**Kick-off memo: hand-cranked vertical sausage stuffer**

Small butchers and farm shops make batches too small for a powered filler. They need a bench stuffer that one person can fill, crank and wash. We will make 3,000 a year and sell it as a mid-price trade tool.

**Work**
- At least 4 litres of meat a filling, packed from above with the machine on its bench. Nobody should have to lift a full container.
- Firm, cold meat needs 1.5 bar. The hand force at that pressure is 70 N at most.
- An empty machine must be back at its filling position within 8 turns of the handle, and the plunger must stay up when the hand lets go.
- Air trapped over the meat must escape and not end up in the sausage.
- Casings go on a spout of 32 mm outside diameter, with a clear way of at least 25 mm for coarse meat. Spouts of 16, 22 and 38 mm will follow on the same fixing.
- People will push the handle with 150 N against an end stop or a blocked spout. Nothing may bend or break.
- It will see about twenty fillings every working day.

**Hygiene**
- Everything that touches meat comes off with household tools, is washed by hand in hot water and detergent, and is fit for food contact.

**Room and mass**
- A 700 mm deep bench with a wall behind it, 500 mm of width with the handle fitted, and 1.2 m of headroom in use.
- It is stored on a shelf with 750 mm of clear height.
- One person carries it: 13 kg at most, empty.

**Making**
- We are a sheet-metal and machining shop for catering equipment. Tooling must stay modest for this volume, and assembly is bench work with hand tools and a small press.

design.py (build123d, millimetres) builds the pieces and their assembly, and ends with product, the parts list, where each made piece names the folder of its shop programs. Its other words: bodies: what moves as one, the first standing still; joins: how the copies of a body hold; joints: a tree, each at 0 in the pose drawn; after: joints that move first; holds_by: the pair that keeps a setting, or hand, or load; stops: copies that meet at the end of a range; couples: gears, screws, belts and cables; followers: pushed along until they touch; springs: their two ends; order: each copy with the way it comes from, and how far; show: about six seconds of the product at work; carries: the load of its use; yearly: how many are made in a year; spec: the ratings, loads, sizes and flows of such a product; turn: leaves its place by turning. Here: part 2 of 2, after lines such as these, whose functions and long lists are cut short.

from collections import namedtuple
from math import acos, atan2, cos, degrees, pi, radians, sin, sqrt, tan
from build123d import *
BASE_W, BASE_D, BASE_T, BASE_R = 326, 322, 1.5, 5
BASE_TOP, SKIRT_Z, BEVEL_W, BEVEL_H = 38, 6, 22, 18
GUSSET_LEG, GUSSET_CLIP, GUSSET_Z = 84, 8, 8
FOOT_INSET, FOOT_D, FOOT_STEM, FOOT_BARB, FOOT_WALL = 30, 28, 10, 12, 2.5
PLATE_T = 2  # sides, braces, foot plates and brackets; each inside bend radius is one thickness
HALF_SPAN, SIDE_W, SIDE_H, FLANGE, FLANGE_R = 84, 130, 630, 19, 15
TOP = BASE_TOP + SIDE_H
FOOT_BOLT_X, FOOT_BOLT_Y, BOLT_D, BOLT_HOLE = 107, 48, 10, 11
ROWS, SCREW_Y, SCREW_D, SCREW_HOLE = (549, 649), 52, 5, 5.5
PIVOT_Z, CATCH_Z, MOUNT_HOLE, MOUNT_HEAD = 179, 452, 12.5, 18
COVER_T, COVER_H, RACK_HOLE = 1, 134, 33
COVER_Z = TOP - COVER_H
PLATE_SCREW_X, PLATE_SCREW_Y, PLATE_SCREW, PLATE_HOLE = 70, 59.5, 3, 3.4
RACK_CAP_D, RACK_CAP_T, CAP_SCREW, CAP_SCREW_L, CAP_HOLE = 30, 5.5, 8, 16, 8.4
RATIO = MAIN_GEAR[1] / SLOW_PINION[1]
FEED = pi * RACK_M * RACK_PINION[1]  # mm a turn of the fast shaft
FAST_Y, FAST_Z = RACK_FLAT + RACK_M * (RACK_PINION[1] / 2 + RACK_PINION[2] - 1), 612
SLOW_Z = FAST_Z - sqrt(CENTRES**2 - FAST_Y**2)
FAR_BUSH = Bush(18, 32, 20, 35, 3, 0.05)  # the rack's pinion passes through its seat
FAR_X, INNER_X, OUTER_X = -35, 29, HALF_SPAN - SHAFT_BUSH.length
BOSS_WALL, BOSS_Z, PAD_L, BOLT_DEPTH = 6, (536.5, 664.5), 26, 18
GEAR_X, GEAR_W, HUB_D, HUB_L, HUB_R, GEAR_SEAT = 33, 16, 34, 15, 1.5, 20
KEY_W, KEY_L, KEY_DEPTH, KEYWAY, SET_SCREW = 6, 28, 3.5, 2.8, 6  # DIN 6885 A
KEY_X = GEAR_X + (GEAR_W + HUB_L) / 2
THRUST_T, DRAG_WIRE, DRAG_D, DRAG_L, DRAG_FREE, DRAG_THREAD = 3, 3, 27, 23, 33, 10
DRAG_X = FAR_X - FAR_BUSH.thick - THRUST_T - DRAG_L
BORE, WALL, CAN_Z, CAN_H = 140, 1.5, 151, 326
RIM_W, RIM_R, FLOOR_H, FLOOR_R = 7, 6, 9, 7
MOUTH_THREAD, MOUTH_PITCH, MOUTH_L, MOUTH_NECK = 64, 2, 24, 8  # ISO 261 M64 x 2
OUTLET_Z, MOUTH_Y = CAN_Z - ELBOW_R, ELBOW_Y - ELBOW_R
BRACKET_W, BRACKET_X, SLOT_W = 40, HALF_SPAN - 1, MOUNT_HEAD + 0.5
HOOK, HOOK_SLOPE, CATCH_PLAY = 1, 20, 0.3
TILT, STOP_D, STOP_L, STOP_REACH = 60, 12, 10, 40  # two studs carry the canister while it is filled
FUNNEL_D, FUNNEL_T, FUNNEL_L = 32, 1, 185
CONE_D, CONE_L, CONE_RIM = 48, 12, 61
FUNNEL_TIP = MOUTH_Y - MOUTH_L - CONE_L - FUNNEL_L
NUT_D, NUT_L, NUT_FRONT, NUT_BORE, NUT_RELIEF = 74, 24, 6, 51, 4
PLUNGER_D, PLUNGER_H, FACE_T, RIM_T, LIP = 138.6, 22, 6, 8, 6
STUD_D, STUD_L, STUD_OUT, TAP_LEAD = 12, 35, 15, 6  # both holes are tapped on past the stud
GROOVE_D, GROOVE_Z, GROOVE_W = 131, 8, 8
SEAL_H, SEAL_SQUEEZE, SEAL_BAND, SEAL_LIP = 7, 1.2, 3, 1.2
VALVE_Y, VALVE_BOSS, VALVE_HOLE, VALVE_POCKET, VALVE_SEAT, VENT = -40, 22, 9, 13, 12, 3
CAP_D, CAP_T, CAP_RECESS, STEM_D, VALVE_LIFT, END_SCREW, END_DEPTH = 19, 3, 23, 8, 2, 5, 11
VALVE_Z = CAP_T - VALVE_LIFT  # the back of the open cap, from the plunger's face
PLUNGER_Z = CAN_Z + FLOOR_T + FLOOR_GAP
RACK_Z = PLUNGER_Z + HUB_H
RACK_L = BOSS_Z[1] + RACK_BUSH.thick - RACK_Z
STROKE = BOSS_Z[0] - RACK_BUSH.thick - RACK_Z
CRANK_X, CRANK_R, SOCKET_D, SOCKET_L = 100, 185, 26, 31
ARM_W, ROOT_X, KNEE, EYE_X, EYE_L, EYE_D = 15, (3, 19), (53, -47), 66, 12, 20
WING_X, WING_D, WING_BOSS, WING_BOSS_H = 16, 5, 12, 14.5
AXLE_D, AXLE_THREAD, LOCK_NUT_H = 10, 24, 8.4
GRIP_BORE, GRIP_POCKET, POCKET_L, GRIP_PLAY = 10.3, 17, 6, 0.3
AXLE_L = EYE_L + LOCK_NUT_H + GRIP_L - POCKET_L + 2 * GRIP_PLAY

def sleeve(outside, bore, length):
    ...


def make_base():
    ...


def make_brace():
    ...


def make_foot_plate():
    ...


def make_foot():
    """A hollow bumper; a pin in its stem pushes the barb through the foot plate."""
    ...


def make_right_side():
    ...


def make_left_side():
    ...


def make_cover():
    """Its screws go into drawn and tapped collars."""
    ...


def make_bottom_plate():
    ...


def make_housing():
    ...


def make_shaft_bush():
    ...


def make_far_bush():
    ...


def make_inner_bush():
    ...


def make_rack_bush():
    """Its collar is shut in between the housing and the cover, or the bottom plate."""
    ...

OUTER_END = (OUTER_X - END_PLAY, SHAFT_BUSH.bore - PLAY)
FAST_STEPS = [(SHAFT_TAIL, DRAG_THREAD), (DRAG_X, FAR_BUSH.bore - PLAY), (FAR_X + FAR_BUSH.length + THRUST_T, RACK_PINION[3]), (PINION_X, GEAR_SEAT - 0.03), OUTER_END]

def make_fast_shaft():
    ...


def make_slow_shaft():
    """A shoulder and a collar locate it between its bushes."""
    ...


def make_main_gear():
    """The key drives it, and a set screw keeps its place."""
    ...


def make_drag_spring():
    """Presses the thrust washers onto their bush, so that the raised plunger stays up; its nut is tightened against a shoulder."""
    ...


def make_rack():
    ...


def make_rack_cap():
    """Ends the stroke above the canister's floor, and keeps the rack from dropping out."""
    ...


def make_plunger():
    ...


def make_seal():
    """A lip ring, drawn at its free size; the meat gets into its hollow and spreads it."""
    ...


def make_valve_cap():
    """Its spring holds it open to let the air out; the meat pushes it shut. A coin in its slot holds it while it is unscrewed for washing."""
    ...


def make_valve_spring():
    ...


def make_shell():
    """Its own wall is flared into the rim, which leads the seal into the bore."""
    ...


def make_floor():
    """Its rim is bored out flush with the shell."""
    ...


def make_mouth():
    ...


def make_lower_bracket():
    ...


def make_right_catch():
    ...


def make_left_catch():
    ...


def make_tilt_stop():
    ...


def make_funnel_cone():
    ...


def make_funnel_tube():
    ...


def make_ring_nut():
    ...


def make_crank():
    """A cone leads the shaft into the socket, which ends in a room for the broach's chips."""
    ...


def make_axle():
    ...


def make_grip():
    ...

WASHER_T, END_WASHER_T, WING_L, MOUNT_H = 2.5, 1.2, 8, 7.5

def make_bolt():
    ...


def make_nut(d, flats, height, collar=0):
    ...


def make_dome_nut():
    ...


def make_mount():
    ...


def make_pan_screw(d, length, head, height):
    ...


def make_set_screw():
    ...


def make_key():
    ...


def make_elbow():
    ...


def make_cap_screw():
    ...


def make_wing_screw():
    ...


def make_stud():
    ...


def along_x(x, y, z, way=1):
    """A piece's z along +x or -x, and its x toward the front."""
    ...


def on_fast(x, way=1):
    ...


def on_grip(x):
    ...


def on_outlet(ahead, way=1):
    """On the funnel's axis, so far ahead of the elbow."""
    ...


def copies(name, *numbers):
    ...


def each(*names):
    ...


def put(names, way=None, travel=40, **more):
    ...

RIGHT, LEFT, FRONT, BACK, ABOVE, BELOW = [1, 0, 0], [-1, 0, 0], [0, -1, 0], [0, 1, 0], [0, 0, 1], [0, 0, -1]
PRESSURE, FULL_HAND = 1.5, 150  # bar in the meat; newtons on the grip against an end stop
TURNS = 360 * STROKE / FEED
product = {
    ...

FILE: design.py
    "joints": [
        {"name": "crank", "type": "hinge", "on": "frame", "moves": "fast", "at": [0, FAST_Y, FAST_Z], "axis": LEFT, "range": [0, TURNS], "holds_by": each("Drag washer", "Far bush")},
        {"name": "slow", "type": "hinge", "on": "frame", "moves": "slow", "at": [OUTER_X, 0, SLOW_Z], "axis": LEFT},
        {"name": "plunger", "type": "slide", "on": "frame", "moves": "ram", "at": [0, 0, FAST_Z], "axis": ABOVE, "range": [0, STROKE]},
        {"name": "grip", "type": "hinge", "on": "fast", "moves": "grip", "at": [CRANK_X + EYE_X + AXLE_L / 2, FAST_Y, FAST_Z - CRANK_R], "axis": RIGHT},
        {"name": "valve", "type": "slide", "on": "ram", "moves": "valve", "at": [0, VALVE_Y, PLUNGER_Z], "axis": ABOVE, "range": [0, VALVE_LIFT], "holds_by": "load"},
        # once tilted, the canister also lifts right off the lower mounts
        {"name": "canister", "type": "turn-slide", "on": "frame", "moves": "canister", "at": [0, 0, PIVOT_Z], "axis": ABOVE, "about": LEFT, "range": {"slide": [0, HOOK + 0.4], "turn": [0, TILT]}, "after": {"crank": TURNS}},
    ],

    "couples": [
        {"follows": "plunger", "drive": "crank", "ratio": FEED / 360, "between": each("Rack", "Fast shaft")},
        {"follows": "slow", "drive": "crank", "ratio": -RATIO, "between": each("Slow shaft", "Main gear")},
    ],
    "followers": [{"joint": "canister.slide", "between": ["Right catch-1", "Mount-2"], "toward": -1}],
    "stops": [
        {"joint": "plunger", "at": 0, "between": each("Rack cap", "Rack bush")},
        {"joint": "plunger", "at": STROKE, "between": ["Plunger-1", "Rack bush-2"]},
        {"joint": "valve", "at": 0, "between": each("End washer", "Plunger")},
        {"joint": "valve", "at": VALVE_LIFT, "between": each("Valve cap", "Plunger")},
        {"joint": "canister.turn", "at": TILT, "between": each("Lower bracket", "Tilt stop")},
    ],
    "springs": [{"copy": "Valve spring-1", "from": ["valve", [0, VALVE_Y, PLUNGER_Z + VALVE_Z]], "to": ["ram", [0, VALVE_Y, PLUNGER_Z + VALVE_SEAT]]}],
    "order": [
        put(each("Base")),
        put(copies("Brace", 1, 2) + copies("Foot plate", 1, 2, 3, 4), BELOW),
        put(copies("Foot", 1, 2, 3, 4), BELOW),
        {"group": "left", "steps": [
            put(each("Left side")), put(["Tilt stop-2"], RIGHT), put(copies("Mount", 3, 4), RIGHT),
            put(copies("Washer", 3, 4), LEFT), put(copies("Dome nut", 3, 4), LEFT)]},
        {"group": "right", "steps": [
            put(each("Right side")), put(["Tilt stop-1"], LEFT), put(copies("Mount", 1, 2), LEFT),
            put(copies("Washer", 1, 2), RIGHT), put(copies("Dome nut", 1, 2), RIGHT)]},
        {"group": "canister", "steps": [
            put(each("Elbow")), put(each("Mouth"), FRONT), put(each("Canister floor"), ABOVE), put(each("Canister shell"), ABOVE),
            put(["Lower bracket-1", "Right catch-1"], RIGHT), put(["Lower bracket-2", "Left catch-1"], LEFT)]},
        {"group": "funnel", "steps": [put(each("Funnel cone")), put(each("Funnel tube"), FRONT)]},
        {"group": "plunger", "steps": [
            put(each("Plunger")), put(each("Seal"), BELOW), put(each("Valve spring"), BELOW), put(each("Valve cap"), BELOW),
            put(each("End washer"), ABOVE), put(each("End screw"), ABOVE)]},
        {"group": "shaft", "steps": [put(each("Fast shaft")), put(each("Gear key"), BACK)]},
        {"group": "press", "steps": [
            put(each("Housing")),
            put(["Rack bush-1"], ABOVE), put(["Rack bush-2"], BELOW),
            put(each("Inner bush"), RIGHT, 80), put(each("Main gear"), BACK, 70), put(each("Slow shaft"), RIGHT, 80), put(copies("Shaft bush", 1, 2), RIGHT, 70),
            put(each("Rack"), BELOW, 140),
            put(["@shaft"], LEFT, 210), put(each("Set screw"), ABOVE),
            put(["Drag washer-2"], LEFT, 80), put(each("Far bush"), LEFT, 80), put(each("Drag washer"), LEFT, 60),
            put(each("Drag spring"), LEFT, 60), put(each("Nut washer"), LEFT), put(each("Drag nut"), LEFT),
            put(each("Cover"), ABOVE, 140), put(each("Rack cap"), ABOVE), put(each("Cap screw"), ABOVE),
            put(each("Bottom plate"), BELOW, 370), put(copies("Plate screw", 1, 2, 3, 4), BELOW),
            put(each("Stud"), BELOW), put(["@plunger"], BELOW),
            put(["@canister"], BELOW, 340)]},  # on the lowered plunger it centres the rack while the frame's bolts are tightened
        {"group": "crank", "steps": [
            put(each("Grip axle")), put(["Nut-5"], LEFT), put(each("Crank"), LEFT), put(each("Grip"), RIGHT, 100),
            put(["End washer-2"], RIGHT), put(["End screw-2"], RIGHT)]},
        put(["@left"], ABOVE), put(copies("Bolt", 3, 4), ABOVE), put(copies("Nut", 3, 4), BELOW),
        put(["@press"], RIGHT, 300), put(copies("Bolt", 7, 8) + copies("Cover screw", 5, 6, 7, 8), LEFT),
        put(["@right"], RIGHT, 100), put(copies("Bolt", 1, 2), ABOVE), put(copies("Nut", 1, 2), BELOW),
        put(copies("Bolt", 5, 6) + copies("Cover screw", 1, 2, 3, 4), RIGHT),
        put(["@funnel"], FRONT), put(each("Ring nut"), FRONT, 230),
        put(["@crank"], RIGHT), put(each("Wing screw"), FRONT),
    ],
    "carries": [{"on": ["Canister floor-1"], "newtons": round(PRESSURE / 10 * pi * BORE**2 / 4)}],
    "spec": {
        "size": [None, None, TOP + 4],
        "work": [{"drive": "crank", "by": "hand", "out": "plunger", "travel": STROKE, "newtons": 300}],
        "loads": [{"in": "Canister shell-1", "bar": PRESSURE}, {"joint": "slow", "newton_metres": FULL_HAND * CRANK_R / 1000}],
        "flows": [{"of": "minced meat", "bar": PRESSURE, "in": [BORE / 4, 0, CAN_Z + CAN_H - 10], "out": [0, FUNNEL_TIP + 5, OUTLET_Z], "open": {"crank": TURNS}, "bore": 28}],
    },
    "show": [
        {"move": {"crank": TURNS}, "seconds": 2},
        {"move": {"canister.turn": TILT}, "seconds": 0.8},
        {"move": {"canister.turn": 0}, "seconds": 0.8},
        {"move": {"crank": 0}, "seconds": 3, "steady": True},
    ],
}

if __name__ == "__main__":
    WAYS, OUTSIDE, UNDER = (1, -1), HALF_SPAN + PLATE_T, BASE_TOP - BASE_T
    FLIP = Rot(180, 0, 0)
    MOUNTS = [(way, z) for way in WAYS for z in (PIVOT_Z, CATCH_Z)]
    FOOT_BOLTS = [(way * FOOT_BOLT_X, y) for way in WAYS for y in (-FOOT_BOLT_Y, FOOT_BOLT_Y)]
    CORNERS = [Pos(x * (BASE_W / 2 - BASE_T), y * (BASE_D / 2 - BASE_T)) * Rot(0, 0, 90 * k) for k, (x, y) in enumerate(((-1, -1), (1, -1), (1, 1), (-1, 1)))]
    STOP = (Rot(-TILT, 0, 0) * Pos(0, (BRACKET_W + STOP_D) / 2, STOP_REACH)).position
    MESH = degrees(atan2(FAST_Z - SLOW_Z, FAST_Y))
    SLOW_PHASE = MESH * (1 + RATIO) + 180
    VALVE_AT = Pos(0, VALVE_Y, PLUNGER_Z)
    brace, foot_plate, foot, bracket, stop = make_brace(), make_foot_plate(), make_foot(), make_lower_bracket(), make_tilt_stop()
    shaft_bush, rack_bush, bolt, mount, dome_nut = make_shaft_bush(), make_rack_bush(), make_bolt(), make_mount(), make_dome_nut()
    nut, washer, drag_washer, end_washer = make_nut(BOLT_D, 16, LOCK_NUT_H), sleeve(24, 13, WASHER_T), sleeve(30, 19, THRUST_T), sleeve(15, 5.3, END_WASHER_T)
    cover_screw, plate_screw, end_screw = make_pan_screw(SCREW_D, 8, 9.5, 3.7), make_pan_screw(PLATE_SCREW, 6, 5.6, 2.4), make_pan_screw(END_SCREW, 10, 9.5, 3.7)
    assembly = Compound(children=[
        Location() * make_base(),  # Base-1
        *[Pos(way * FOOT_BOLT_X, 0, UNDER) * brace for way in WAYS],  # Brace
        *[corner * Pos(0, 0, GUSSET_Z) * foot_plate for corner in CORNERS],  # Foot plate
        *[corner * Pos(FOOT_INSET, FOOT_INSET) * foot for corner in CORNERS],  # Foot
        Pos(HALF_SPAN, 0, BASE_TOP) * make_right_side(),  # Right side-1
        Pos(-HALF_SPAN, 0, BASE_TOP) * Rot(0, 0, 180) * make_left_side(),  # Left side-1
        *[Pos(x, y, BASE_TOP + PLATE_T) * bolt for x, y in FOOT_BOLTS],  # Bolt
        *[Pos(x, y, UNDER - PLATE_T) * FLIP * nut for x, y in FOOT_BOLTS],  # Nut
        *[along_x(way * OUTSIDE, 0, z, way) * bolt for way in WAYS for z in ROWS],  # Bolt
        *[along_x(way * HALF_SPAN, 0, z, -way) * mount for way, z in MOUNTS],  # Mount
        *[along_x(way * OUTSIDE, 0, z, way) * washer for way, z in MOUNTS],  # Washer
        *[along_x(way * (OUTSIDE + WASHER_T), 0, z, way) * dome_nut for way, z in MOUNTS],  # Dome nut
        *[along_x(way * HALF_SPAN, STOP.Y, PIVOT_Z + STOP.Z, -way) * stop for way in WAYS],  # Tilt stop

        Pos(0, 0, COVER_Z) * make_cover(),  # Cover-1
        Pos(0, 0, COVER_Z - COVER_T) * make_bottom_plate(),  # Bottom plate-1
        *[along_x(way * OUTSIDE, y, z, way) * cover_screw for way in WAYS for z in ROWS for y in (-SCREW_Y, SCREW_Y)],  # Cover screw
        *[Pos(way * PLATE_SCREW_X, y, COVER_Z - COVER_T) * FLIP * plate_screw for way in WAYS for y in (-PLATE_SCREW_Y, PLATE_SCREW_Y)],  # Plate screw
        Location() * make_housing(),  # Housing-1
        *[along_x(HALF_SPAN, y, z) * shaft_bush for y, z in ((FAST_Y, FAST_Z), (0, SLOW_Z))],  # Shaft bush
        on_fast(FAR_X, -1) * make_far_bush(),  # Far bush-1
        along_x(INNER_X, 0, SLOW_Z) * make_inner_bush(),  # Inner bush-1
        Pos(0, 0, BOSS_Z[1]) * rack_bush,  # Rack bush-1
        Pos(0, 0, BOSS_Z[0]) * FLIP * rack_bush,  # Rack bush-2
        on_fast(0) * make_fast_shaft(),  # Fast shaft-1
        along_x(0, 0, SLOW_Z) * Rot(0, 0, SLOW_PHASE) * make_slow_shaft(),  # Slow shaft-1
        on_fast(GEAR_X + GEAR_W, -1) * Rot(0, 0, 180) * make_main_gear(),  # Main gear-1
        Pos(KEY_X, FAST_Y + GEAR_SEAT / 2 - KEY_DEPTH, FAST_Z) * Rot(-90, 0, 0) * make_key(),  # Gear key-1
        Pos(GEAR_X + GEAR_W + HUB_L / 2, FAST_Y, FAST_Z + FAST_STEPS[3][1] / 2 + SET_SCREW) * make_set_screw(),  # Set screw-1
        *[on_fast(x) * drag_washer for x in (DRAG_X + DRAG_L, FAR_X + FAR_BUSH.length)],  # Drag washer
        on_fast(DRAG_X) * make_drag_spring(),  # Drag spring-1
        on_fast(DRAG_X, -1) * sleeve(30, 10.5, WASHER_T),  # Nut washer-1
        on_fast(DRAG_X - WASHER_T, -1) * make_nut(DRAG_THREAD, 16, LOCK_NUT_H, 3),  # Drag nut-1
        Pos(0, 0, RACK_Z) * make_rack(),  # Rack-1
        Pos(0, 0, RACK_Z + RACK_L) * make_rack_cap(),  # Rack cap-1
        Pos(0, 0, RACK_Z + RACK_L + RACK_CAP_T) * make_cap_screw(),  # Cap screw-1
        Pos(0, 0, RACK_Z + STUD_L - STUD_OUT) * make_stud(),  # Stud-1
        Pos(0, 0, PLUNGER_Z) * make_plunger(),  # Plunger-1
        Pos(0, 0, PLUNGER_Z + GROOVE_Z + (GROOVE_W - SEAL_H) / 2) * make_seal(),  # Seal-1
        VALVE_AT * Pos(0, 0, VALVE_Z) * make_valve_cap(),  # Valve cap-1
        VALVE_AT * Pos(0, 0, VALVE_Z) * make_valve_spring(),  # Valve spring-1
        VALVE_AT * Pos(0, 0, PLUNGER_H) * end_washer,  # End washer-1
        VALVE_AT * Pos(0, 0, PLUNGER_H + END_WASHER_T) * end_screw,  # End screw-1
        Pos(0, 0, CAN_Z + FLOOR_H) * make_shell(),  # Canister shell-1
        Pos(0, 0, CAN_Z) * make_floor(),  # Canister floor-1
        Plane((0, MOUTH_Y, CAN_Z), x_dir=BELOW, z_dir=RIGHT).location * make_elbow(),  # Elbow-1
        on_outlet(0) * make_mouth(),  # Mouth-1
        *[Rot(0, 0, angle) * Pos(BRACKET_X, 0, PIVOT_Z) * bracket for angle in (0, 180)],  # Lower bracket

        Pos(BRACKET_X, 0, CATCH_Z) * make_right_catch(),  # Right catch-1
        Pos(-BRACKET_X, 0, CATCH_Z) * make_left_catch(),  # Left catch-1
        on_outlet(MOUTH_L) * make_funnel_cone(),  # Funnel cone-1
        on_outlet(MOUTH_L + CONE_L) * make_funnel_tube(),  # Funnel tube-1
        on_outlet(MOUTH_L + FUNNEL_T + NUT_FRONT, -1) * make_ring_nut(),  # Ring nut-1
        Pos(CRANK_X, FAST_Y, FAST_Z) * make_crank(),  # Crank-1
        Pos(CRANK_X + WING_X, FAST_Y - OUTER_END[1] / 2 - WING_L, FAST_Z) * Rot(90, 0, 90) * make_wing_screw(),  # Wing screw-1
        on_grip(0) * make_axle(),  # Grip axle-1
        on_grip(EYE_L) * nut,  # Nut-5
        on_grip(EYE_L + LOCK_NUT_H + GRIP_PLAY) * make_grip(),  # Grip-1
        on_grip(AXLE_L) * end_washer,  # End washer-2
        on_grip(AXLE_L + END_WASHER_T) * end_screw,  # End screw-2
    ])
